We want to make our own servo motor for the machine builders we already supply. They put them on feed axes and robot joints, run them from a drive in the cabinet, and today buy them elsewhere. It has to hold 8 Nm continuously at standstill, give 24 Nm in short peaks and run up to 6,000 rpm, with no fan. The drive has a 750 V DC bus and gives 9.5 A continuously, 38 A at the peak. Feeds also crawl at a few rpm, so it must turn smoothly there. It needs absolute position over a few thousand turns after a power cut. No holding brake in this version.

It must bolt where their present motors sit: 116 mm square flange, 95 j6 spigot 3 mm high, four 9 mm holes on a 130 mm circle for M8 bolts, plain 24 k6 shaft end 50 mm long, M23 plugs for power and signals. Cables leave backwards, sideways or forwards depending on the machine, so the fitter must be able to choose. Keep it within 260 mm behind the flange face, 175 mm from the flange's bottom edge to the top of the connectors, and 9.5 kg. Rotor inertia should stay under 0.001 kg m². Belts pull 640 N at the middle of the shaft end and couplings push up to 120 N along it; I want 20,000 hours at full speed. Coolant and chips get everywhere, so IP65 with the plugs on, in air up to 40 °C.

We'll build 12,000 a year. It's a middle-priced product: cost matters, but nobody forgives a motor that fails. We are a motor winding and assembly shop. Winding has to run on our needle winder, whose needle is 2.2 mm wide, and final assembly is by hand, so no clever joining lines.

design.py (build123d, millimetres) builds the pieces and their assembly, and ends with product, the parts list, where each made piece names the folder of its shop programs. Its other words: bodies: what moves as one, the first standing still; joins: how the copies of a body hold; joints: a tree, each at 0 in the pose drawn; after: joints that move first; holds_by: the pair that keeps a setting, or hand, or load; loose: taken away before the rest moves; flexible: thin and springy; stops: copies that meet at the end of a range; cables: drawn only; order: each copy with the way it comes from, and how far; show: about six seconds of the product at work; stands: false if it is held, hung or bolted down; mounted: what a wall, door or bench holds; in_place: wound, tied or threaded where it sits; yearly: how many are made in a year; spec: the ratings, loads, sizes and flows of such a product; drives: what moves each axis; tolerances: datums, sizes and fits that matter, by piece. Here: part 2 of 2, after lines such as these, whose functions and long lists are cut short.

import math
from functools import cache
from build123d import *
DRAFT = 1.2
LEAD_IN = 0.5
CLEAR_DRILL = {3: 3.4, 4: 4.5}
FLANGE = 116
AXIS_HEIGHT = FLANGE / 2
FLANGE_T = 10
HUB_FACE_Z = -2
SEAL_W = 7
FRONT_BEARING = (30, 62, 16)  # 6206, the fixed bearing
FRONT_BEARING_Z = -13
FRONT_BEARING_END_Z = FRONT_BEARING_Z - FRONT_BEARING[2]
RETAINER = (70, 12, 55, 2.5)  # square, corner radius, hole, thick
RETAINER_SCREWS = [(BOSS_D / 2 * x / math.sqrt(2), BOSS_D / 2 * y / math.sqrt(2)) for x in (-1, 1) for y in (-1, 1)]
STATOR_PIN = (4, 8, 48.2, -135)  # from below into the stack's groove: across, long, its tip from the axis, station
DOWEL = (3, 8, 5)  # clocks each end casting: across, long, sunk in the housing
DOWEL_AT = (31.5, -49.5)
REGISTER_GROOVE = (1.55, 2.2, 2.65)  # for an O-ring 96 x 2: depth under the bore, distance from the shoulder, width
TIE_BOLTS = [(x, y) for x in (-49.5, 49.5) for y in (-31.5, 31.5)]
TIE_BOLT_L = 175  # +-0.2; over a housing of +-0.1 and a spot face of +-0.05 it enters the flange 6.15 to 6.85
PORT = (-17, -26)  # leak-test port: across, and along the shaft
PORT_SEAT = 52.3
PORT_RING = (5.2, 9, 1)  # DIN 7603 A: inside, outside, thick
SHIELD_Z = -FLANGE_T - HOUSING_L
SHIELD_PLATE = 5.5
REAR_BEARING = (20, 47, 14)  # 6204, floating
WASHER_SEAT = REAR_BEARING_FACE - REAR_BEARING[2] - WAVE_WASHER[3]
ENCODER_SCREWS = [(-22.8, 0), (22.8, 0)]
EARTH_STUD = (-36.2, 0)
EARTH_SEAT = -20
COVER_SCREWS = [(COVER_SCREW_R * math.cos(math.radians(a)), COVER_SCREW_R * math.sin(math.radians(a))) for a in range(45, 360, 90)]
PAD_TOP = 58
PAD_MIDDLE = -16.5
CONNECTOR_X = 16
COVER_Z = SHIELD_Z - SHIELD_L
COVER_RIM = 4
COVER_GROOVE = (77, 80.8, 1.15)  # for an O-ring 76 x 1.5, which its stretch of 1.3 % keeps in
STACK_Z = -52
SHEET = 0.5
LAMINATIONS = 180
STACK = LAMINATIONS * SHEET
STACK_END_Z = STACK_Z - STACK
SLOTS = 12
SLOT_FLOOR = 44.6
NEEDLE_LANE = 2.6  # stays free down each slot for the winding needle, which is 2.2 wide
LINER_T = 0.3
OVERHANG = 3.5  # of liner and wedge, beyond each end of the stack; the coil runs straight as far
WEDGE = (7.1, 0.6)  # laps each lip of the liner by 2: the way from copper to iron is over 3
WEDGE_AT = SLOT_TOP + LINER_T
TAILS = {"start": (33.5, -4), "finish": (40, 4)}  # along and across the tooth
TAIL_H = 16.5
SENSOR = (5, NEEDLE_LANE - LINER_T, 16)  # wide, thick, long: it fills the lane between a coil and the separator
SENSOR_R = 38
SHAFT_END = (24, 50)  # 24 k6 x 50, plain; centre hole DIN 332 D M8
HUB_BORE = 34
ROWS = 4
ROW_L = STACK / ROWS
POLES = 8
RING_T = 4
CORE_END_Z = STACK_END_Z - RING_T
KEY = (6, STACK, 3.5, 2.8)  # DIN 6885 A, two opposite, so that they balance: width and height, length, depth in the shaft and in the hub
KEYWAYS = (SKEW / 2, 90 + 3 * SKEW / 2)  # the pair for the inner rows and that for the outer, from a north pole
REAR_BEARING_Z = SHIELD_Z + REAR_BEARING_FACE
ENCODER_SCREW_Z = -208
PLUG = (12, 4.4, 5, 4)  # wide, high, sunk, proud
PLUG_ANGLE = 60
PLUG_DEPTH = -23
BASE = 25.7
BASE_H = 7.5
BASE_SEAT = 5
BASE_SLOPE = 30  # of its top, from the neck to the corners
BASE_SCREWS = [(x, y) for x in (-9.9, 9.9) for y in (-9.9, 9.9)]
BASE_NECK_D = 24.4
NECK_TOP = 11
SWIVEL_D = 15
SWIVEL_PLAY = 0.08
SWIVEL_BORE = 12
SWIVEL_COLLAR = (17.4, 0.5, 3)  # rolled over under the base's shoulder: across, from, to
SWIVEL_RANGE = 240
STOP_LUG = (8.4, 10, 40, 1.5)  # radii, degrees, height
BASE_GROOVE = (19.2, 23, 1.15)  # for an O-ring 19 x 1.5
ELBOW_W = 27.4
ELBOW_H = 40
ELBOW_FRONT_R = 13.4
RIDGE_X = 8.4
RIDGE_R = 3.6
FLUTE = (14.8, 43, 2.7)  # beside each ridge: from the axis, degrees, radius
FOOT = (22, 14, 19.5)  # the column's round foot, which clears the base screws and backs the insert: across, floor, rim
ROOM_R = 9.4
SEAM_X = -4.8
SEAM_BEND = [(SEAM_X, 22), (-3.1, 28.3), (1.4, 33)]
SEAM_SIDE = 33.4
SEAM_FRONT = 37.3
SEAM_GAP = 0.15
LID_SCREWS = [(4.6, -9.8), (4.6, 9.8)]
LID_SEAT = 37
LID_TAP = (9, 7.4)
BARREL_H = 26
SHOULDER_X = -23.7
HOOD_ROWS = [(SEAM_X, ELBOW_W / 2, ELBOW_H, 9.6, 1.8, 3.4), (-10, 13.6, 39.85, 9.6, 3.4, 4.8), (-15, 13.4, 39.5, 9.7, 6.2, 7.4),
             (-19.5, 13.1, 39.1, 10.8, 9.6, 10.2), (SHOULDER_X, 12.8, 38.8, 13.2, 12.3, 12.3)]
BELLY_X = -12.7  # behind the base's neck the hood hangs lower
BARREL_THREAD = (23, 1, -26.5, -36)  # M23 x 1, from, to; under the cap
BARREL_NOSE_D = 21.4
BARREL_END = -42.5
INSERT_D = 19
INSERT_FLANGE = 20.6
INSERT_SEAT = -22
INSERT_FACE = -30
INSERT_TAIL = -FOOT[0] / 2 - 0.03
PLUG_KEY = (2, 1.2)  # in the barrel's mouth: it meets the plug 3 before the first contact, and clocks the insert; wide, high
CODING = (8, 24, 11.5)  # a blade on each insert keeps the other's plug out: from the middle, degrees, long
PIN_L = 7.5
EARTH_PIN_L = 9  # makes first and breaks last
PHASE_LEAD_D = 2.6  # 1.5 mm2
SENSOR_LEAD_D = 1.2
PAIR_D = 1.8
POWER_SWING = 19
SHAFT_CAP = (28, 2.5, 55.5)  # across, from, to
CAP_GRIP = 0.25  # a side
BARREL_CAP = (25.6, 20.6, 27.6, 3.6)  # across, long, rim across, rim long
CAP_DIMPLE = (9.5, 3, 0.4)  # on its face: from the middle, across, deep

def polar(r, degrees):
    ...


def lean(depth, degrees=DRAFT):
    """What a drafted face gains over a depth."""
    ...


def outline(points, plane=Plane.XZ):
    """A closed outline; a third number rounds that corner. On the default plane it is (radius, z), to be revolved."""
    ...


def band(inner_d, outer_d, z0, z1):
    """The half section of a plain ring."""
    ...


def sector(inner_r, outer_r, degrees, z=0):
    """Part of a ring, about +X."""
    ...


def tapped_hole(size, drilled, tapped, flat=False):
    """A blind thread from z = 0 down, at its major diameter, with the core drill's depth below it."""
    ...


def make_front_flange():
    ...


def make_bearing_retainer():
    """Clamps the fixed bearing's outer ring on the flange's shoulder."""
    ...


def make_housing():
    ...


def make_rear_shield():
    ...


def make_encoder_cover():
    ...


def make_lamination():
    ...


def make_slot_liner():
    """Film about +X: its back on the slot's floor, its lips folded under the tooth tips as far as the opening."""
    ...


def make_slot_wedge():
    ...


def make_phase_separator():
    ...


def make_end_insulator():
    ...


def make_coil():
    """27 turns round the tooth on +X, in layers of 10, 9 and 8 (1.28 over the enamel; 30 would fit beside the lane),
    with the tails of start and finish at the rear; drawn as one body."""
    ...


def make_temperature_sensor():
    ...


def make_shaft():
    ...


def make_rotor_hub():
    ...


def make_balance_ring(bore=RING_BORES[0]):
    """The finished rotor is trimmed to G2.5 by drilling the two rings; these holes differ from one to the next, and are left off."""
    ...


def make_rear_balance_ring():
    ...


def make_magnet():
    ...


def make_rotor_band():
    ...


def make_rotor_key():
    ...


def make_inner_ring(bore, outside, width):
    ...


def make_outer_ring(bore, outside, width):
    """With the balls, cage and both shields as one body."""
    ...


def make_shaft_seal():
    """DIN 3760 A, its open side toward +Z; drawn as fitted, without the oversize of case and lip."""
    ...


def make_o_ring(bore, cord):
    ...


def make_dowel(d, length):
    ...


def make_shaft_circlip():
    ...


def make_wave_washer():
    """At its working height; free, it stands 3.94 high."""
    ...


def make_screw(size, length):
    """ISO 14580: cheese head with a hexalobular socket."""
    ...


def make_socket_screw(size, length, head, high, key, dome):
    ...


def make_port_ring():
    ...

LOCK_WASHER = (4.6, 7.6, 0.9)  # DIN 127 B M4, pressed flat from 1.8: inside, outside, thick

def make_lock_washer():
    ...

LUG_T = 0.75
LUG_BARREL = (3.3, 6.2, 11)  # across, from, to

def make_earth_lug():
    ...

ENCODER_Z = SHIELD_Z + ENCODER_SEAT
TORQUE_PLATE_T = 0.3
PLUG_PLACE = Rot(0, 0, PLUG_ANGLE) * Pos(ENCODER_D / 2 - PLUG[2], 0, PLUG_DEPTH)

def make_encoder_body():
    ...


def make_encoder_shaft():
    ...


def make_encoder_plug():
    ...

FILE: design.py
# ---------------------------------------------------------------- connectors

# The receptacle's friction brake, earthing spring and seals are its maker's, and are left undrawn

def make_connector_base():
    neck, (inner, outer, depth) = BASE_NECK_D / 2, BASE_GROOVE
    with BuildPart() as base:
        with BuildSketch():
            RectangleRounded(BASE, BASE, 3)
        extrude(amount=BASE_H, taper=DRAFT)
        revolve(outline([(neck - 1, BASE_H + lean(1, BASE_SLOPE)), (neck + 6, BASE_H - lean(6, BASE_SLOPE)), (neck + 6, NECK_TOP)]), Axis.Z, mode=Mode.SUBTRACT)
        revolve(outline([(0, 1), (neck + 0.15, 1), (neck - 0.1, NECK_TOP), (0, NECK_TOP)]), Axis.Z)
        extrude(sector(*STOP_LUG[:3], NECK_TOP), amount=STOP_LUG[3])
        with Locations(*[(x, y, BASE_SEAT) for x, y in BASE_SCREWS]):
            Cone(3.05, 3.2, NECK_TOP - BASE_SEAT + 0.1, align=(Align.CENTER, Align.CENTER, Align.MIN), mode=Mode.SUBTRACT)
            Hole(CLEAR_DRILL[3] / 2)
        Hole(SWIVEL_D / 2)
        Hole(SWIVEL_COLLAR[0] / 2 + 0.1, SWIVEL_COLLAR[2] + 0.02)
        revolve(outline(band(inner, outer, 0, depth)), Axis.Z, mode=Mode.SUBTRACT)
    return base.part


@cache
def column_space(gap=0):
    """All that lies before and below the seam between column and hood."""
    (x0, z0), (x1, z1), (x2, z2) = SEAM_BEND
    with BuildPart() as space:
        with BuildSketch(Plane.XZ):
            with BuildLine():
                ThreePointArc((x0 - gap, z0), (x1 - gap, z1), (x2 - gap, z2 + gap / 2))
                Polyline((x2 - gap, z2 + gap / 2), (2.2, SEAM_SIDE), (RIDGE_X + 0.1 - gap, SEAM_SIDE), (RIDGE_X + 0.2 - gap, SEAM_FRONT), (20, SEAM_FRONT),
                         (20, BASE_H), (x0 - 0.25 - gap, BASE_H), (x0 - gap, z0))
            make_face()
        extrude(amount=20, both=True)
    return space.part


COLUMN_PARTING = NECK_TOP + 2.4
COLUMN_DRAFT = 0.6


@cache
def flute(side):
    distance, angle, r = FLUTE
    with BuildPart() as cut:
        with Locations(polar(distance, side * angle)):
            with Locations((0, 0, NECK_TOP - 1)):
                Cone(r, r + lean(ELBOW_H - NECK_TOP + 2, COLUMN_DRAFT), ELBOW_H - NECK_TOP + 2, align=(Align.CENTER, Align.CENTER, Align.MIN))
    return cut.part


def make_elbow_column():
    r, spigot, (collar, end, shoulder), (foot, floor, rim) = ELBOW_FRONT_R, (SWIVEL_D - SWIVEL_PLAY) / 2, SWIVEL_COLLAR, FOOT
    with BuildPart() as column:
        with BuildSketch(Plane.XY.offset(COLUMN_PARTING), mode=Mode.PRIVATE) as plan:
            with Locations((RIDGE_X - 10, 0)):
                RectangleRounded(20, ELBOW_W + 0.2, RIDGE_R)
        extrude(plan.sketch, amount=NECK_TOP - COLUMN_PARTING, taper=3)
        fillet(column.edges().group_by(Axis.Z)[0], 1.5)
        extrude(plan.sketch, amount=SEAM_SIDE + 1 - COLUMN_PARTING, taper=COLUMN_DRAFT)
        revolve(outline([(0, NECK_TOP), (r - 0.1, NECK_TOP, 1.5), (r, COLUMN_PARTING), (r - lean(ELBOW_H - COLUMN_PARTING, COLUMN_DRAFT), ELBOW_H), (0, ELBOW_H)]), Axis.Z)
        add(column_space(), mode=Mode.INTERSECT)
        add([flute(1), flute(-1)], mode=Mode.SUBTRACT)
        revolve(outline([(0, end), (collar / 2, end, 0.8), (collar / 2, shoulder), (spigot, shoulder), (spigot, NECK_TOP), (foot / 2, NECK_TOP), (foot / 2, rim, 0.5), (0, rim)]), Axis.Z)
        with BuildSketch(Plane.XY.offset(floor)):
            Circle(ROOM_R)
            with Locations(*LID_SCREWS):
                Circle(3.1, mode=Mode.SUBTRACT)
        extrude(amount=ELBOW_H - floor, mode=Mode.SUBTRACT)
        revolve(outline([(0, end), (SWIVEL_BORE / 2 + LEAD_IN, end), (SWIVEL_BORE / 2, end + LEAD_IN), (SWIVEL_BORE / 2, floor - 1), (SWIVEL_BORE / 2 + 1, floor), (0, floor)]),
                Axis.Z, mode=Mode.SUBTRACT)
        # the way of the base's lug, whose ends are the swivel's stops
        extrude(sector(STOP_LUG[0] - 0.2, STOP_LUG[1] + 0.2, SWIVEL_RANGE + STOP_LUG[2], NECK_TOP), amount=STOP_LUG[3] + 0.2, mode=Mode.SUBTRACT)
        with Locations(*[(x, y, SEAM_SIDE) for x, y in LID_SCREWS]):
            add(tapped_hole(3, *LID_TAP), mode=Mode.SUBTRACT)
    return column.part


def hood_section(x, half, top, bottom, top_r, bottom_r):
    """Widest at the barrel's middle, where the die parts."""
    side = [(half - lean(BARREL_H - bottom, 0.8), bottom, bottom_r), (half, BARREL_H), (half - lean(top - BARREL_H, 0.8), top, top_r)]
    return outline(side + [(-y, z, *corner) for y, z, *corner in side[::-1]], Plane.YZ.offset(x))


BARREL_RELIEF = 21.6


def make_elbow_hood():
    """Open toward the column: the wired insert goes in from there."""
    r, bore, room = ELBOW_FRONT_R - lean(SEAM_SIDE - COLUMN_PARTING, COLUMN_DRAFT), INSERT_D / 2, INSERT_FLANGE / 2 + 0.05
    barrel, plane, (size, pitch, start, end) = Axis((0, 0, BARREL_H), (1, 0, 0)), Plane.XY.offset(BARREL_H), BARREL_THREAD
    with BuildPart() as lid:
        extrude(hood_section(*HOOD_ROWS[0]), amount=RIDGE_X - SEAM_X + 1)
        with BuildSketch(Plane.XY.offset(NECK_TOP)):
            with Locations((RIDGE_X - 10, 0)):
                RectangleRounded(20, ELBOW_W + 0.8, RIDGE_R + 0.3)
        extrude(amount=ELBOW_H, taper=COLUMN_DRAFT, mode=Mode.INTERSECT)
        revolve(outline([(0, SEAM_SIDE - 1), (r, SEAM_SIDE - 1), (r - 0.12, ELBOW_H, 1.8), (0, ELBOW_H)]), Axis((0, 0, 0), (0, 0, 1)), 70)
        revolve(outline([(0, SEAM_SIDE - 1), (r, SEAM_SIDE - 1), (r - 0.12, ELBOW_H, 1.8), (0, ELBOW_H)]), Axis((0, 0, 0), (0, 0, -1)), 70)
    with BuildPart() as hood:
        loft([hood_section(*row) for row in HOOD_ROWS])
        add(lid.part)
        revolve(outline([(SHOULDER_X, 0), (SHOULDER_X, BARREL_RELIEF / 2), (start, BARREL_RELIEF / 2), (start, size / 2), (end, size / 2), (end - 0.8, BARREL_NOSE_D / 2),
                         (BARREL_END + 0.3, BARREL_NOSE_D / 2), (BARREL_END, BARREL_NOSE_D / 2 - 0.3), (BARREL_END, 0)], plane), barrel)
        # the raised wedge on the hood's back
        arrow = Plane((SHOULDER_X + 1, 0, ELBOW_H - 0.1), (1, 0, -0.012), (0.012, 0, 1))
        extrude(outline([(0, -0.4), (15, -3.2), (15, 3.2), (0, 0.4)], arrow), amount=-2, taper=-5)
        add(column_space(SEAM_GAP), mode=Mode.SUBTRACT)
        add([flute(1), flute(-1)], mode=Mode.SUBTRACT)
        with Locations((BELLY_X, 0, NECK_TOP + 0.1)):
            Box(-BELLY_X, ELBOW_W + 2, 3, align=(Align.MIN, Align.CENTER, Align.MAX), mode=Mode.SUBTRACT)
        Hole(FOOT[0] / 2 + SEAM_GAP, SEAM_SIDE)
        revolve(outline([(BARREL_END, 0), (BARREL_END, bore + 0.3), (BARREL_END + LEAD_IN, bore), (INSERT_SEAT, bore), (INSERT_SEAT, room), (ELBOW_FRONT_R, room),
                         (ELBOW_FRONT_R, 0)], plane), barrel, mode=Mode.SUBTRACT)
        top, tip = BARREL_H + bore, BARREL_END + LEAD_IN
        extrude(outline([(tip, top + 0.3), (tip, top - PLUG_KEY[1] + LEAD_IN), (tip + LEAD_IN, top - PLUG_KEY[1]), (INSERT_SEAT - 1, top - PLUG_KEY[1]), (INSERT_SEAT - 1, top + 0.3)]),
                amount=PLUG_KEY[0] / 2, both=True)
        for x, y in LID_SCREWS:
            with BuildSketch(Plane.XY.offset(LID_SEAT)):
                with Locations((x + 0.7, y * 1.2)):
                    SlotOverall(10.4, 6.2, rotation=math.copysign(70, y))
            extrude(amount=4, taper=-3, mode=Mode.SUBTRACT)
            with Locations((x, y, LID_SEAT)):
                Cone(CLEAR_DRILL[3] / 2 - 0.08, CLEAR_DRILL[3] / 2 + 0.08, LID_SEAT - SEAM_SIDE, align=(Align.CENTER, Align.CENTER, Align.MAX), mode=Mode.SUBTRACT)
        for angle in (-21, 21):  # the two slots in the lid's front
            extrude(sector(9.2, 11.3, 28, ELBOW_H - 1.7).rotate(Axis.Z, angle), amount=2, taper=-3, mode=Mode.SUBTRACT)
    return hood.part


# where the leads leave an insert, as (up, across) from the barrel's middle
POWER_PINS = {"U": (1.7, 1.7), "V": (-1.7, 1.7), "W": (1.7, -1.7), "PE": (-1.7, -1.7)}
SENSOR_PINS = [(0.8, 4), (-0.8, 4)]
SIGNAL_PAIRS = [(1.5, 1.5), (1.5, -1.5), (-1.5, 1.5), (-1.5, -1.5)]


def make_insert(pins, coding):
    """An M23 contact insert with its keyway, which lies at 90 degrees; pins: (diameter, length, pitch radius, angles); coding: the blade's angle."""
    r, flange, face = INSERT_D / 2 - 0.05, INSERT_FLANGE / 2, Plane.YZ.offset(INSERT_FACE)
    with BuildPart() as insert:
        revolve(outline([(INSERT_TAIL, 0), (INSERT_TAIL, flange), (INSERT_SEAT, flange), (INSERT_SEAT, r), (INSERT_FACE + LEAD_IN, r), (INSERT_FACE, r - LEAD_IN),
                         (INSERT_FACE, 0)], Plane.XY), Axis.X)
        with Locations((INSERT_SEAT, 0, INSERT_D / 2 - PLUG_KEY[1] - 0.1)):
            Box(INSERT_SEAT - INSERT_FACE, PLUG_KEY[0] + 0.1, 3, align=(Align.MAX, Align.CENTER, Align.MIN), mode=Mode.SUBTRACT)
        for d, length, pitch_r, angles in pins:
            with BuildSketch(face):
                with Locations(*[polar(pitch_r, a) for a in angles]):
                    Circle(d / 2)
            extrude(amount=-length)
        extrude(face * sector(CODING[0], r - LEAD_IN - 0.05, CODING[1]).rotate(Axis.Z, coding), amount=CODING[2], dir=(-1, 0, 0))
    return insert.part


def make_power_insert():
    return make_insert([(2, PIN_L, 5.2, (180, 300, 0)), (2, EARTH_PIN_L, 5.2, (240,)), (1, PIN_L, 5.8, (51, 77, 103, 129))], 330)


def make_signal_insert():
    return make_insert([(1, PIN_L, 6, range(130, 411, 40)), (1, PIN_L, 2, (0, 180))], 210)


# ---------------------------------------------------------------- transport caps

def make_shaft_cap():
    r, grip, length = SHAFT_CAP[0] / 2, SHAFT_END[0] / 2 - CAP_GRIP, SHAFT_CAP[2] - SHAFT_CAP[1]
    with BuildPart() as cap:
        revolve(outline([(grip + 0.55, 0), (r + 0.15, 0), (r - 0.15, length - 0.8, 5), (0, length), (0, length - 2.1), (grip, length - 2.9, 3), (grip, 0.8)]), Axis.Z)
        with Locations((0, 0, length - 0.3)):
            Cone(3.4, 1.6, 2.1, align=(Align.CENTER, Align.CENTER, Align.MIN))
        fillet(cap.edges().group_by(Axis.Z)[-1], 1)
    return cap.part


def make_connector_cap():
    d, length, rim_d, rim_l = BARREL_CAP
    grip = BARREL_THREAD[0] / 2 - CAP_GRIP
    with BuildPart() as cap:
        revolve(outline([(grip + 0.55, 0), (d / 2 - 0.15, 0), (d / 2 + 0.05, length - rim_l), (rim_d / 2, length - rim_l, 0.4), (rim_d / 2 - 0.1, length, 0.5), (0, length),
                         (0, length - 1.8), (grip, length - 1.8, 0.8), (grip, 0.8)]), Axis.Z)
        with Locations((-CAP_DIMPLE[0], 0, length)):
            Cone(CAP_DIMPLE[1] / 2 - CAP_DIMPLE[2], CAP_DIMPLE[1] / 2, CAP_DIMPLE[2], align=(Align.CENTER, Align.CENTER, Align.MAX), mode=Mode.SUBTRACT)
    return cap.part


# ---------------------------------------------------------------- places

MOTOR = Location(Plane((0, 0, AXIS_HEIGHT), x_dir=(0, 1, 0), z_dir=(1, 0, 0)))
FLIP = Rot(180, 0, 0)
FIRST_TOOTH = 90
TEETH = [FIRST_TOOTH + k * 360 / SLOTS for k in range(SLOTS)]
SLOT_ANGLES = [a + 180 / SLOTS for a in TEETH]
STACK_MIDDLE_Z = STACK_Z - STACK / 2
SEPARATOR_PLACE = Pos((WEDGE_AT + WEDGE[1] + SLOT_FLOOR - LINER_T) / 2, LINER_T - NEEDLE_LANE / 2, 0) * Rot(90, 0, 0)  # against one coil of its slot
ROW_PLACES = [(STACK_Z - (k + 1) * ROW_L, a) for k, a in enumerate((KEYWAYS[1], KEYWAYS[0], -KEYWAYS[0], -KEYWAYS[1]))]
HUB_SIDES = [Pos(0, 0, ROW_L) * FLIP if a > 0 else Pos() for z, a in ROW_PLACES]
KEY_PLACE = Location(Plane((HUB_BORE / 2 - KEY[2], 0, 0), x_dir=(0, 0, 1), z_dir=(1, 0, 0)))
SENSOR_ANGLE = FIRST_TOOTH - 180 / SLOTS
SENSOR_PLACE = MOTOR * Rot(0, 0, SENSOR_ANGLE) * Pos(SENSOR_R, LINER_T / 2, STACK_END_Z + OVERHANG + SENSOR[2] / 2)
LUG_ANGLE = -80
PORT_PLACE = MOTOR * Pos(PORT[0], PORT_SEAT, PORT[1]) * Rot(-90, 0, 0)
PADS = [Pos(SHIELD_Z + PAD_MIDDLE, side * CONNECTOR_X, AXIS_HEIGHT + PAD_TOP) for side in (-1, 1)]  # power, signal
BASES = [PADS[0] * Rot(0, 0, 90), PADS[1] * Rot(0, 0, -90)]  # the stop lugs face each other
ELBOWS = [PADS[0] * Rot(0, 0, POWER_SWING), PADS[1]]
CAP_X = SHOULDER_X - 0.2


def station(z, angle=0, x=0, y=0):
    return MOTOR * Pos(x, y, z) * Rot(0, 0, angle)


def seen(place, point, way):
    """A point and a direction of a placed piece, in the product's frame."""
    a, b = ((place * Pos(p)).position for p in (Vector(point), Vector(point) + Vector(way).normalized()))
    return [round(v, 3) for v in a], [round(v, 3) for v in b - a]


def fixed(point, way):
    return ["frame", *seen(MOTOR, point, way)]


def tail(coil, which):
    u, v = TAILS[which]
    return math.hypot(u, v), TEETH[coil] + math.degrees(math.atan2(v, u))


TAIL_Z = STACK_END_Z - TAIL_H


def link(start, end):
    """A sleeved wire behind the coil heads, from one tail to another."""
    (r0, a0), (r1, a1) = start, end
    points = []
    for t in (0, 0.5, 1):
        r, a = r0 + t * (r1 - r0), a0 + t * (a1 - a0)
        way = Vector(r1 - r0, r * math.radians(a1 - a0)).rotate(Axis.Z, a)
        points.append(fixed((*polar(r, a), TAIL_Z + 0.3), way))
    return {"d": 1.8, "finish": "yellow plastic", "through": points}


def from_insert(elbow, up, across):
    """A lead from its contact, down the elbow, and loose through the swivel and the pad."""
    name, down, bend = ("power elbow", "signal elbow")[elbow], (0, 0, -1), up - INSERT_TAIL
    return [[name, *seen(ELBOWS[elbow], (INSERT_TAIL, across, BARREL_H + up), (1, 0, 0))], [name, *seen(ELBOWS[elbow], (up, across, BARREL_H + up - bend), down)],
            ["frame", *seen(ELBOWS[elbow], (up, across, -14), down)]]


def lane(r, angle, z, way=1):
    """On a circle about the shaft; way 1 runs anticlockwise, seen from the output end."""
    return fixed((*polar(r, angle), z), (*polar(way, angle + 90), 0))


def hairpin(r, angle, z0, z1):
    """Turns a lead back on its circle, from one station to another."""
    return [lane(r, angle, z0), fixed((*polar(r, angle + math.degrees(abs(z1 - z0) / 2 / r)), (z0 + z1) / 2), (0, 0, z1 - z0)), lane(r, angle, z1, -1)]


LEAD_Z = SHIELD_Z + PAD_MIDDLE
LOOP = (160, 9.8)  # the power leads' service loop in the shield: where it turns, and its mean radius


def service_loop(up, across, r):
    """40 or more of spare lead: drawn out to crimp the contacts and to fit the hood, and paid out when the elbow turns."""
    return [*from_insert(0, up, across), lane(r, LOOP[0] - 17, LEAD_Z + up), *hairpin(r, LOOP[0], LEAD_Z + up, LEAD_Z - up + 2 * LOOP[1])]


def way_back(r, z, angle):
    """From the loop to where a lead turns forward, for an end at that angle."""
    return [lane(r, a, z, -1) for a in (LOOP[0] - 30, angle + 20) if angle + 20 <= a < LOOP[0] - 10]


PHASES = "UWV"  # on the teeth, anticlockwise from the output end: U, V, W then turn the shaft clockwise, as IEC 60034-8 has it


def phase_lead(phase, finish):
    (up, across), (radius, angle) = POWER_PINS[phase], tail(PHASES.index(phase), "start")
    r = 36.5 - across
    return {"d": PHASE_LEAD_D, "finish": finish,
            "through": [*service_loop(up, across, r), *way_back(r, LEAD_Z - up + 2 * LOOP[1], angle), fixed((*polar(radius, angle), TAIL_Z), (0, 0, 1))]}


def sensor_lead(up, across, finish):
    r, end = 31.3, ["frame", *seen(SENSOR_PLACE, (up, 0, -SENSOR[2] / 2), (0, 0, 1))]
    return {"d": SENSOR_LEAD_D, "finish": finish, "through": [*service_loop(up, across, r), *way_back(r, LEAD_Z - up + 2 * LOOP[1], SENSOR_ANGLE),
                                                              fixed((*polar(SENSOR_R + up, SENSOR_ANGLE), TAIL_Z), (0, 0, 1)), end]}


def earth_lead():
    """The longest lead, so that it would be the last to tear: past its screw, and back into the lug."""
    lug, level = station(SHIELD_Z + EARTH_SEAT, LUG_ANGLE, *EARTH_STUD), SHIELD_Z + EARTH_SEAT + LUG_BARREL[0] / 2
    return {"d": PHASE_LEAD_D, "finish": "#8fb82a plastic",
            "through": [*from_insert(0, *POWER_PINS["PE"]), lane(41.3, LOOP[0] - 17, level), lane(41.8, 180, level + 1), lane(41, 215, level + 10),
                        *hairpin(36, 250, level + 17, level), lane(36, 222, level, -1), ["frame", *seen(lug, (LUG_BARREL[2], 0, LUG_BARREL[0] / 2), (-1, 0, 0))]]}


def signal_pair(up, across, place, finish):
    """Its spare length lies once round the encoder, inside the cover and clear of both."""
    plug, r, z = station(ENCODER_Z) * PLUG_PLACE, 31.5 - up * 2 / 3, ENCODER_Z + PLUG_DEPTH - across * 2 / 3
    bay = fixed((CONNECTOR_X + across, 28.2 - up, LEAD_Z - 12), (0, 0, -1))
    turn = [lane(r, a, z) for a in (*range(90, 361, 45), PLUG_ANGLE + 2 * place - 19)]
    return {"d": PAIR_D, "finish": finish, "through": [*from_insert(1, up, across), bay, *turn, ["frame", *seen(plug, (PLUG[2] + PLUG[3], place, 0), (-1, 0, 0))]]}


def copies(name, count):
    return [f"{name}-{k + 1}" for k in range(count)]


if __name__ == "__main__":
    lamination, liner, wedge, coil, insulator = make_lamination(), make_slot_liner(), make_slot_wedge(), make_coil(), make_end_insulator()
    separator, hub, key, magnet, dowel = make_phase_separator(), make_rotor_hub(), make_rotor_key(), make_magnet(), make_dowel(*DOWEL[:2])
    base, column, hood, cap = make_connector_base(), make_elbow_column(), make_elbow_hood(), make_connector_cap()
    tie_bolt, cover_screw, m4x10, m3x10, m3x6 = make_screw(4, TIE_BOLT_L), make_screw(4, 12), make_screw(4, 10), make_screw(3, 10), make_screw(3, 6)
    register_seal, base_seal = make_o_ring(96, 2), make_o_ring(19, 1.5)
    seal_z = REGISTER_GROOVE[1] + REGISTER_GROOVE[2] / 2
    assembly = Compound(children=[
        station(0) * make_front_flange(),  # Front flange-1
        station(-FLANGE_T) * make_housing(),  # Housing-1
        *[station(z, 0, *DOWEL_AT) * dowel for z in (-FLANGE_T - DOWEL[2], SHIELD_Z + DOWEL[2] - DOWEL[1])],  # Housing dowel
        MOTOR * Location((0, -STATOR_PIN[2], STATOR_PIN[3]), (90, 0, 0)) * make_dowel(*STATOR_PIN[:2]),  # Stator pin-1
        PORT_PLACE * make_port_ring(),  # Port ring-1
        PORT_PLACE * Pos(0, 0, PORT_RING[2]) * make_socket_screw(5, 6, 9.5, 2.75, 3, 2.3),  # Port screw-1
        station(SHIELD_Z) * make_rear_shield(),  # Rear shield-1
        *[station(z) * register_seal for z in (-FLANGE_T - seal_z, SHIELD_Z + seal_z)],  # Register O-ring
        *[station(SHIELD_Z - SHIELD_PLATE, 0, x, y) * FLIP * tie_bolt for x, y in TIE_BOLTS],  # Tie bolt
        station(COVER_Z) * make_encoder_cover(),  # Encoder cover-1
        station(COVER_Z - COVER_GROOVE[2] / 2) * make_o_ring(76, 1.5),  # Cover O-ring-1
        *[station(COVER_Z - COVER_RIM, 0, x, y) * FLIP * cover_screw for x, y in COVER_SCREWS],  # Cover screw
        *[station(STACK_Z - (k + 1) * SHEET, FIRST_TOOTH) * lamination for k in range(LAMINATIONS)],  # Lamination
        *[station(STACK_MIDDLE_Z, a) * liner for a in SLOT_ANGLES],  # Slot liner
        station(STACK_Z, FIRST_TOOTH) * insulator,  # End insulator-1
        station(STACK_END_Z, FIRST_TOOTH) * FLIP * insulator,  # End insulator-2
        *[station(STACK_MIDDLE_Z, a) * coil for a in TEETH],  # Coil
        *[station(STACK_MIDDLE_Z, a) * SEPARATOR_PLACE * separator for a in SLOT_ANGLES],  # Phase separator
        *[station(STACK_MIDDLE_Z, a) * Location(Plane.YZ.offset(WEDGE_AT)) * wedge for a in SLOT_ANGLES],  # Slot wedge
        SENSOR_PLACE * make_temperature_sensor(),  # Temperature sensor-1
        station(SHIELD_Z + EARTH_SEAT, LUG_ANGLE, *EARTH_STUD) * make_earth_lug(),  # Earth lug-1
        station(SHIELD_Z + EARTH_SEAT + LUG_T, 0, *EARTH_STUD) * make_lock_washer(),  # Lock washer-1
        station(SHIELD_Z + EARTH_SEAT + LUG_T + LOCK_WASHER[2], 0, *EARTH_STUD) * make_screw(4, 8),  # Earth screw-1
        station(0) * make_shaft(),  # Shaft-1

        *[station(STACK_MIDDLE_Z, a) * KEY_PLACE * key for a in (0, 180)],  # Rotor key
        station(STACK_Z) * make_balance_ring(),  # Balance ring-1
        station(CORE_END_Z) * make_rear_balance_ring(),  # Rear balance ring-1
        *[station(z, a) * side * hub for (z, a), side in zip(ROW_PLACES, HUB_SIDES)],  # Rotor hub
        *[station(z, a + k * 360 / POLES) * magnet for z, a in ROW_PLACES for k in range(0, POLES, 2)],  # North magnet
        *[station(z, a + k * 360 / POLES) * magnet for z, a in ROW_PLACES for k in range(1, POLES, 2)],  # South magnet
        station(STACK_END_Z - RING_T / 2) * make_rotor_band(),  # Rotor band-1
        station(FRONT_BEARING_END_Z) * make_inner_ring(*FRONT_BEARING),  # Front bearing inner-1
        station(FRONT_BEARING_END_Z) * make_outer_ring(*FRONT_BEARING),  # Front bearing outer-1
        station(FRONT_BEARING_END_Z - RETAINER[3]) * make_bearing_retainer(),  # Bearing retainer-1
        *[station(FRONT_BEARING_END_Z - RETAINER[3], 0, x, y) * FLIP * m4x10 for x, y in RETAINER_SCREWS],  # Retainer screw
        station(FRONT_BEARING_Z + 0.03) * make_shaft_circlip(),  # Shaft circlip-1
        station(HUB_FACE_Z - SEAL_W) * make_shaft_seal(),  # Shaft seal-1
        station(REAR_BEARING_Z - REAR_BEARING[2]) * make_inner_ring(*REAR_BEARING),  # Rear bearing inner-1
        station(REAR_BEARING_Z - REAR_BEARING[2]) * make_outer_ring(*REAR_BEARING),  # Rear bearing outer-1
        station(SHIELD_Z + WASHER_SEAT) * make_wave_washer(),  # Wave washer-1
        station(REAR_BEARING_Z - REAR_BEARING[2] / 2) * make_o_ring(47, 1.5),  # Bearing O-ring-1
        station(ENCODER_Z) * make_encoder_body(),  # Encoder body-1
        station(ENCODER_Z) * make_encoder_shaft(),  # Encoder shaft-1
        station(ENCODER_SCREW_Z) * FLIP * make_socket_screw(4, 35, 7, 4, 3, 0.4),  # Encoder screw-1
        *[station(ENCODER_Z - TORQUE_PLATE_T, 0, x, y) * FLIP * m3x6 for x, y in ENCODER_SCREWS],  # Torque plate screw
        station(ENCODER_Z) * PLUG_PLACE * make_encoder_plug(),  # Encoder plug-1
        *[place * base for place in BASES],  # Connector base
        *[place * Pos(0, 0, BASE_GROOVE[2] / 2) * base_seal for place in PADS],  # Base O-ring
        *[place * Pos(x, y, BASE_SEAT) * m3x10 for place in PADS for x, y in BASE_SCREWS],  # Base screw
        *[place * column for place in ELBOWS],  # Elbow column
        *[place * hood for place in ELBOWS],  # Elbow hood
        *[place * Pos(x, y, LID_SEAT) * m3x10 for place in ELBOWS for x, y in LID_SCREWS],  # Hood screw
        ELBOWS[0] * Pos(0, 0, BARREL_H) * make_power_insert(),  # Power insert-1
        ELBOWS[1] * Pos(0, 0, BARREL_H) * make_signal_insert(),  # Signal insert-1
        station(SHAFT_CAP[1]) * make_shaft_cap(),  # Shaft cap-1
        *[place * Location((CAP_X, 0, BARREL_H), (0, -90, 0)) * cap for place in ELBOWS],  # Connector cap
    ])


def screw(size, length, finish="blackened steel", name="ISO 14580 hexalobular socket cheese head screw", grade="8.8", threaded=None):
    pitch = {3: 0.5, 4: 0.7}[size]
    return {"bought": f"{name} M{size}x{length}, {grade}, with a locking patch", "material": "steel", "finish": finish,
            "threads": [{"male": True, "d": size, "pitch": pitch, "from": [0, 0, (threaded or length) - length], "to": [0, 0, -length]}]}


def bought(name, material, finish, grams, **more):
    return {"bought": name, "material": material, "finish": finish, "grams": grams, **more}


def o_ring(size):
    return {"bought": f"ORING {size}", "material": "rubber FKM", "finish": "black rubber"}


def put(names, way, travel):
    return {"put": [names] if isinstance(names, str) else names, "from": way, "travel": travel}


PAINT = "#24282d paint"  # RAL 9005, matt
FRONT, REAR, UP, DOWN = [1, 0, 0], [-1, 0, 0], [0, 0, 1], [0, 0, -1]
SHEETS = copies("Lamination", LAMINATIONS)
LINERS, SEPARATORS, WEDGES, COILS = (copies(name, SLOTS) for name in ("Slot liner", "Phase separator", "Slot wedge", "Coil"))
HUBS, NORTH, SOUTH = copies("Rotor hub", ROWS), copies("North magnet", ROWS * POLES // 2), copies("South magnet", ROWS * POLES // 2)
KEYS, RINGS, DOWELS = copies("Rotor key", 2), ["Balance ring-1", "Rear balance ring-1"], copies("Housing dowel", 2)
INSERTS = ["Power insert-1", "Signal insert-1"]
BARRELS = [seen(place, (CAP_X, 0, BARREL_H), REAR) for place in ELBOWS]
OVERSWING = (SWIVEL_RANGE - 180) // 2
FRONT_BEARING_NAME = "deep groove ball bearing 6206-2Z C3, 30 x 62 x 16"
REAR_BEARING_NAME = "deep groove ball bearing 6204-2Z C3, 20 x 47 x 14"
RECEPTACLE_NAME = ("M23 angle receptacle, rotatable by 240 deg against its own friction brake of 4 N m, flange 25.7 with a bare contact face, "
                   "earth and screen bonded through the swivel, IP67")
ENCODER_NAME = "optical multiturn absolute encoder, 36 mm, 128 sin/cos periods, 4096 turns, 7 to 12 V 60 mA, with its boards and torque plate"
MAGNET_NAME = "NdFeB arc magnet N38SH, R28 x R24.5 x 38 deg x 22.4, {} pole outward"

product = {
    "name": "Synchronous servo motor, 116 mm flange, 8 Nm",
    "yearly": 12000,
    "pieces": {
        "Front flange": {"folder": "front_flange", "material": "aluminium A380", "finish": "aluminium"},
        "Housing": {"folder": "housing", "material": "aluminium 6063-T6", "finish": PAINT},
        "Rear shield": {"folder": "rear_shield", "material": "aluminium A380", "finish": PAINT},
        "Encoder cover": {"folder": "encoder_cover", "material": "aluminium A380", "finish": PAINT},
        "Lamination": {"folder": "lamination", "material": "electrical steel M400-50A", "finish": "steel"},
        "Slot liner": {"folder": "slot_liner", "material": "PET", "finish": "#efe6cc plastic", "flexible": True},
        "Slot wedge": {"folder": "slot_wedge", "material": "PET", "finish": "#efe6cc plastic"},  # NMN laminate, class F
        "Phase separator": {"folder": "phase_separator", "material": "PET", "finish": "#efe6cc plastic", "flexible": True},  # NMN laminate, class F
        "End insulator": {"folder": "end_insulator", "material": "PBT-GF30 V0", "finish": "#d9d2bd plastic"},
        "Shaft": {"folder": "shaft", "material": "steel C45", "finish": "bright steel"},
        "Rotor hub": {"folder": "rotor_hub", "material": "sintered steel", "finish": "steel"},
        "Balance ring": {"folder": "balance_ring", "material": "sintered bronze", "finish": "bronze"},
        "Rear balance ring": {"folder": "rear_balance_ring", "material": "sintered bronze", "finish": "bronze"},
        "Bearing retainer": {"folder": "bearing_retainer", "material": "steel DC01", "finish": "zinc steel"},
        "Shaft cap": {"folder": "shaft_cap", "material": "TPE", "finish": "#d8202c plastic"},
        "Connector cap": {"folder": "connector_cap", "material": "TPE", "finish": "#24282d plastic"},
        "Connector base": bought(RECEPTACLE_NAME, "zinc", PAINT, 24),
        "Elbow column": bought(RECEPTACLE_NAME, "zinc", PAINT, 39, threads=[
            {"male": False, "d": 3, "pitch": 0.5, "from": [x, y, SEAM_SIDE], "to": [x, y, SEAM_SIDE - LID_TAP[1]]} for x, y in LID_SCREWS]),
        "Elbow hood": bought("keyed M23 x 1 hood, supplied with the angle receptacle, with its seal and bare contact faces", "zinc", PAINT, 70, threads=[
            {"male": True, "d": BARREL_THREAD[0], "pitch": BARREL_THREAD[1], "from": [BARREL_THREAD[2], 0, BARREL_H], "to": [BARREL_THREAD[3], 0, BARREL_H]}]),
        "Coil": bought("enamelled copper winding wire 1.18 mm, grade 2, class 200, 27 turns, 600 V, 9.5 A", "copper", "copper", 62),
        "Temperature sensor": bought("silicon slot temperature sensor KTY84 in a flat sleeve, reinforced insulation for 600 V, 2 mA", "silicone", "white plastic", 0.4),
        "North magnet": bought(MAGNET_NAME.format("north"), "NdFeB", "nickel", 10.2),
        "South magnet": bought(MAGNET_NAME.format("south"), "NdFeB", "nickel", 10.2),
        "Rotor band": bought("aramid cord (roving), wound wet in epoxy", "aramid cord", "#b99a3a plastic", 6.5, flexible=True),  # limp only while it is wound, hard once cured
        "Rotor key": bought("parallel key DIN6885 A 6 x 6 x 90, steel C45", "steel C45", "bright steel", 25),
        "Front bearing inner": bought(FRONT_BEARING_NAME, "bearing steel", "bright steel", 60),
        "Front bearing outer": bought(FRONT_BEARING_NAME, "bearing steel", "bright steel", 140),
        "Rear bearing inner": bought(REAR_BEARING_NAME, "bearing steel", "bright steel", 32),
        "Rear bearing outer": bought(REAR_BEARING_NAME, "bearing steel", "bright steel", 74),
        "Housing dowel": {"bought": "ISO2338 3x8"},
        "Stator pin": {"bought": "ISO2338 4x8"},
        "Shaft circlip": bought("shaft circlip DIN 471 30 x 1.5, groove 28.6 x 1.6", "spring steel", "blackened spring steel", 3.2, flexible=True),
        "Wave washer": bought("wave spring washer for bearing 6204, 46.6 x 39.2 x 0.6, 90 N", "spring steel", "bright steel", 2.3, flexible=True),
        "Shaft seal": bought("rotary shaft seal 30 x 52 x 7, type A, FKM", "rubber FKM", "black rubber", 20),
        "Register O-ring": o_ring("96x2"),
        "Cover O-ring": o_ring("76x1.5"),
        "Base O-ring": o_ring("19x1.5"),
        "Bearing O-ring": o_ring("47x1.5"),
        "Encoder body": bought(ENCODER_NAME, "aluminium", "aluminium", 55),
        "Encoder shaft": bought(ENCODER_NAME, "stainless steel", "bright steel", 20),
        "Encoder plug": bought("keyed 8-way crimp plug, 1.25 mm pitch, 1 A", "PA6", "white plastic", 0.6),
        "Power insert": bought("M23 power contact insert, keyed, 3 + PE + 4 pins, 630 V 30 A, its PE contact leading and sprung to the shell", "PA6-GF30 V0", "orange plastic", 14),
        "Signal insert": bought("M23 signal contact insert, keyed, 10 pins, 60 V 7 A", "PA6-GF30 V0", "green plastic", 9),
        "Earth lug": bought("crimp ring terminal M4, bare, 0.5-1.5 mm2", "copper, tinned", "tin", 0.56),
        "Tie bolt": screw(4, TIE_BOLT_L, name="motor tie bolt, length within 0.2, with a hexalobular cheese head", grade="10.9", threaded=20),  # 2.1 Nm gives 2.6 kN, 4.5 kN when hot
        "Cover screw": screw(4, 12),
        "Retainer screw": screw(4, 10, "zinc steel"),
        "Earth screw": screw(4, 8, "zinc steel"),
        "Base screw": screw(3, 10),
        "Hood screw": screw(3, 10),
        "Torque plate screw": screw(3, 6, "zinc steel"),
        "Encoder screw": screw(4, 35, name="ISO 4762 socket cap screw", threaded=20),
        "Lock washer": bought("spring lock washer M4, DIN 127 B, 4.1 x 7.6 x 0.9", "zinc steel", "zinc steel", 0.19),
        "Port ring": bought("flat sealing ring DIN 7603 5 x 9 x 1, copper, for M5", "copper", "copper", 0.38),
        "Port screw": {"bought": "ISO7380 M5x6", "finish": "blackened steel"},
    },
    "bodies": {
        "frame": ["Front flange-1"],
        "rotor": ["Shaft-1", *KEYS, *RINGS, *HUBS, *NORTH, *SOUTH, "Rotor band-1", "Front bearing inner-1", "Rear bearing inner-1",
                  "Shaft circlip-1", "Encoder shaft-1", "Encoder screw-1"],
        **{name: [f"Elbow column-{k}", f"Elbow hood-{k}", f"Hood screw-{2 * k - 1}", f"Hood screw-{2 * k}", INSERTS[k - 1]]
           for k, name in ((1, "power elbow"), (2, "signal elbow"))},
        "shaft cap": ["Shaft cap-1"], "power cap": ["Connector cap-1"], "signal cap": ["Connector cap-2"],
    },
    "joins": [
        *[[a, b, "glue"] for a, b in zip(SHEETS, SHEETS[1:])],  # baked bonding varnish
        *[[sheet, "Housing-1", "press"] for sheet in SHEETS],  # shrunk in as one stack, the housing at 170 C
        *[[name, "Housing-1", "press"] for name in (*DOWELS, "Stator pin-1")],  # the stator's pin with sealant
        ["End insulator-1", SHEETS[0], "glue"], ["End insulator-2", SHEETS[-1], "glue"],  # from here to the sensor: resin bonds all that touches
        *[[name, "End insulator-1", "glue"] for name in COILS],
        *[[name, SHEETS[LAMINATIONS // 2], "glue"] for name in LINERS],
        *[[film, other, "glue"] for film, other in zip(SEPARATORS + WEDGES, COILS + LINERS)],
        ["Temperature sensor-1", "Coil-1", "glue"],
        *[[name, "Shaft-1", "press"] for name in HUBS + RINGS],  # shrunk on: at 250 C they slide to their places, and the seat isn't worn
        *[[name, "Shaft-1", "press"] for name in ("Front bearing inner-1", "Rear bearing inner-1")],
        *[[name, HUBS[k * 2 // POLES], "glue"] for names in (NORTH, SOUTH) for k, name in enumerate(names)],
        *[["Rotor band-1", name, "glue"] for name in (NORTH[0], *RINGS)],
        ["Shaft seal-1", "Front flange-1", "press"],
        ["Encoder plug-1", "Encoder body-1", "press"],  # held by its friction lock
    ],
    "joints": [
        {"name": "shaft", "type": "hinge", "on": "frame", "moves": "rotor", "at": [FRONT_BEARING_Z, 0, AXIS_HEIGHT], "axis": FRONT},
        {"name": "power swivel", "type": "hinge", "on": "frame", "moves": "power elbow", "at": list(PADS[0].position), "axis": UP,
         "range": [-OVERSWING - POWER_SWING, 180 + OVERSWING - POWER_SWING], "after": {"signal swivel": 90}, "holds_by": ["Elbow column-1", "Connector base-1"]},
        {"name": "signal swivel", "type": "hinge", "on": "frame", "moves": "signal elbow", "at": list(PADS[1].position), "axis": DOWN,
         "range": [-OVERSWING, 180 + OVERSWING], "after": {"power swivel": 90 - POWER_SWING}, "holds_by": ["Elbow column-2", "Connector base-2"]},
        {"name": "shaft cap", "type": "slide", "on": "rotor", "moves": "shaft cap", "at": [0, 0, AXIS_HEIGHT], "axis": FRONT, "range": [0, 70], "loose": True},
        *[{"name": f"{name} cap", "type": "slide", "on": f"{name} elbow", "moves": f"{name} cap", "at": at, "axis": way, "range": [0, 35], "loose": True}
          for name, (at, way) in zip(("power", "signal"), BARRELS)],
    ],
    "stops": [{"joint": f"{name} swivel", "at": end - swing, "between": [f"Elbow column-{k}", f"Connector base-{k}"]}
              for k, name, swing in ((1, "power", POWER_SWING), (2, "signal", 0)) for end in (-OVERSWING, 180 + OVERSWING)],
    # Four coils of 27 turns a phase give 57 V at 1000 rpm and 0.93 Nm/A warm: 8.8 Nm at 9.5 A and over 24 Nm at 38 A, which takes 430 V of 530 at 6000 rpm.
    # They have 0.8 ohm between terminals. The rated torque is that at standstill.
    "drives": [{"joint": "shaft", "by": ["Coil-1", "North magnet-1"], "rated": 8, "peak": 24, "speed": 36000, "brake": False}],
    # Supply, all from the drive in its cabinet, which also holds the fuses, the current limit and the safe torque off that the stop button works:
    #   motor: three phases from a 750 V DC bus, 9.5 A, 38 A for under a second; power insert, leads U, V, W of 1.5 mm2, coils in series by links, star links;
    #   earth: power insert, green-yellow lead of 1.5 mm2, lug on the rear shield; housing, flange and cover by their machined, masked joint faces;
    #     both receptacles, and so the cables' screens, by their bare flanges on the pad's milled, masked top;
    #   temperature sensor: 2 mA from the drive's sensor input; power insert, two leads;
    #   encoder: 8 V, 60 mA, and sine, cosine and data to the drive's encoder input; signal insert, four twisted pairs, keyed plug.
    "cables": [
        phase_lead("U", "brown plastic"), phase_lead("V", "black plastic"), phase_lead("W", "grey plastic"), earth_lead(),
        *[sensor_lead(*pin, finish) for pin, finish in zip(SENSOR_PINS, ("red plastic", "blue plastic"))],
        *[link(tail(k, "finish"), tail(k + 3, "start")) for k in range(SLOTS - 3)],
        *[link(tail(k, "finish"), tail(k + 1, "finish")) for k in (SLOTS - 3, SLOTS - 2)],
        *[signal_pair(*pin, place, finish) for pin, place, finish in zip(SIGNAL_PAIRS, (-1.4, -4.2, 4.2, 1.4), ("red plastic", "white plastic", "pink plastic", "green plastic"))],
    ],
    "order": [
        {"group": "stator", "steps": [
            {"put": SHEETS[:1]}, *[put(sheet, REAR, 2) for sheet in SHEETS[1:]],
            put(LINERS, REAR, 100), put("End insulator-1", FRONT, 10), put("End insulator-2", REAR, 10),
            {"put": COILS, "in_place": "wound"}, put(SEPARATORS, FRONT, 125), put(WEDGES, FRONT, 115), put("Temperature sensor-1", REAR, 40)]},
        {"group": "housed stator", "steps": [{"put": ["Housing-1"]}, put("Stator pin-1", DOWN, 12), put("@stator", REAR, 145),
                                             put(DOWELS[0], FRONT, 8), put(DOWELS[1], REAR, 8)]},
        {"group": "rotor", "steps": [
            {"put": ["Shaft-1"]}, put("Balance ring-1", REAR, 150), put(KEYS[0], [0, 1, 0], 10), put(KEYS[1], [0, -1, 0], 10),
            *[put(name, REAR, 150) for name in HUBS], put(RINGS[1], REAR, 55),
            *[put([(NORTH, SOUTH)[k % 2][row * POLES // 2 + k // 2]], seen(station(z, a + k * 360 / POLES), (0, 0, 0), (1, 0, 0))[1], 6)
              for row, (z, a) in enumerate(ROW_PLACES) for k in range(POLES)],
            {"put": ["Rotor band-1"], "in_place": "wound"},  # cured, then balanced in two planes
            put(["Rear bearing inner-1", "Rear bearing outer-1"], REAR, 30)]},
        {"group": "shield", "steps": [
            {"put": ["Rear shield-1"]}, put("Register O-ring-2", FRONT, 12), put("Earth lug-1", FRONT, 35), put("Lock washer-1", FRONT, 35), put("Earth screw-1", FRONT, 40),
            put("Wave washer-1", FRONT, 25), put("Bearing O-ring-1", FRONT, 14)]},
        {"group": "cover", "steps": [{"put": ["Encoder cover-1"]}, put("Cover O-ring-1", FRONT, 6)]},
        *[group for k in (1, 2) for group in (
            {"group": f"receptacle {k}", "steps": [{"put": [f"Connector base-{k}", f"Elbow column-{k}"]}, put(f"Base O-ring-{k}", DOWN, 5)]},
            # the insert is crimped to the leads that stand out of the open column; their spare length goes back into the shield as the hood comes down
            {"group": f"hood {k}", "steps": [{"put": [f"Elbow hood-{k}"]}, put(INSERTS[k - 1], seen(ELBOWS[k - 1], (0, 0, 0), FRONT)[1], 60)]})],
        {"put": ["Front flange-1"]},
        put(["Front bearing inner-1", "Front bearing outer-1"], REAR, 30), put("Bearing retainer-1", REAR, 12), put(copies("Retainer screw", 4), REAR, 16),
        put("Register O-ring-1", REAR, 28),
        put("@rotor", REAR, 95), put("Shaft circlip-1", FRONT, 70),
        put("@housed stator", REAR, 190), put("@shield", REAR, 35), put(copies("Tie bolt", 4), REAR, 180),
        put("Shaft seal-1", FRONT, 65),  # greased, over a tapered fitting sleeve
        put(["Encoder body-1", "Encoder shaft-1"], REAR, 40), put("Encoder screw-1", REAR, 50), put(copies("Torque plate screw", 2), REAR, 35),
        put("Encoder plug-1", seen(MOTOR * PLUG_PLACE, (0, 0, 0), (1, 0, 0))[1], 8),
        put("@receptacle 1", UP, 10), put("@receptacle 2", UP, 10),
        put(copies("Base screw", 8), UP, 45),  # two at a time: each column is turned so that its open side faces them
        put("@hood 1", UP, 32), put("@hood 2", UP, 32), put(copies("Hood screw", 4), UP, 16),
        put("@cover", REAR, 14), put(copies("Cover screw", 4), REAR, 25), put("Port ring-1", UP, 8), put("Port screw-1", UP, 14),
        put("Shaft cap-1", FRONT, 55), *[put(f"Connector cap-{k + 1}", way, 25) for k, (at, way) in enumerate(BARRELS)],
    ],
    "show": [
        {"move": {"shaft cap": 70, "power cap": 35, "signal cap": 35}, "seconds": 1},
        {"move": {"power swivel": 180 - POWER_SWING, "signal swivel": 180}, "seconds": 1.5},
        {"move": {"shaft": 1440}, "seconds": 2, "steady": True},
        {"move": {"shaft": 1080}, "seconds": 0.8},
        {"move": {"power swivel": 0, "signal swivel": 0}, "seconds": 1.2},
    ],
    "tolerances": {name: {"features": [{"at": [0, 0, length / 2], "size": "H7"}]}
                   for name, length in (("Rotor hub", ROW_L), ("Balance ring", RING_T), ("Rear balance ring", RING_T))},
    "stands": False,
    "mounted": ["Front flange-1"],
    "spec": {
        "grams": 8400, "size": [None, FLANGE, 156], "ip": 65, "volts": 600, "mates": [["Front flange-1", "PCD 130"], ["Elbow hood-1", "M23x1"], ["Elbow hood-2", "M23x1"]],
        "loads": [{"on": "Shaft-1", "newtons": 640, "way": DOWN, "at": [SHAFT_END[1] / 2, 0, AXIS_HEIGHT]}, {"joint": "shaft", "newton_metres": 24}],
    },
}
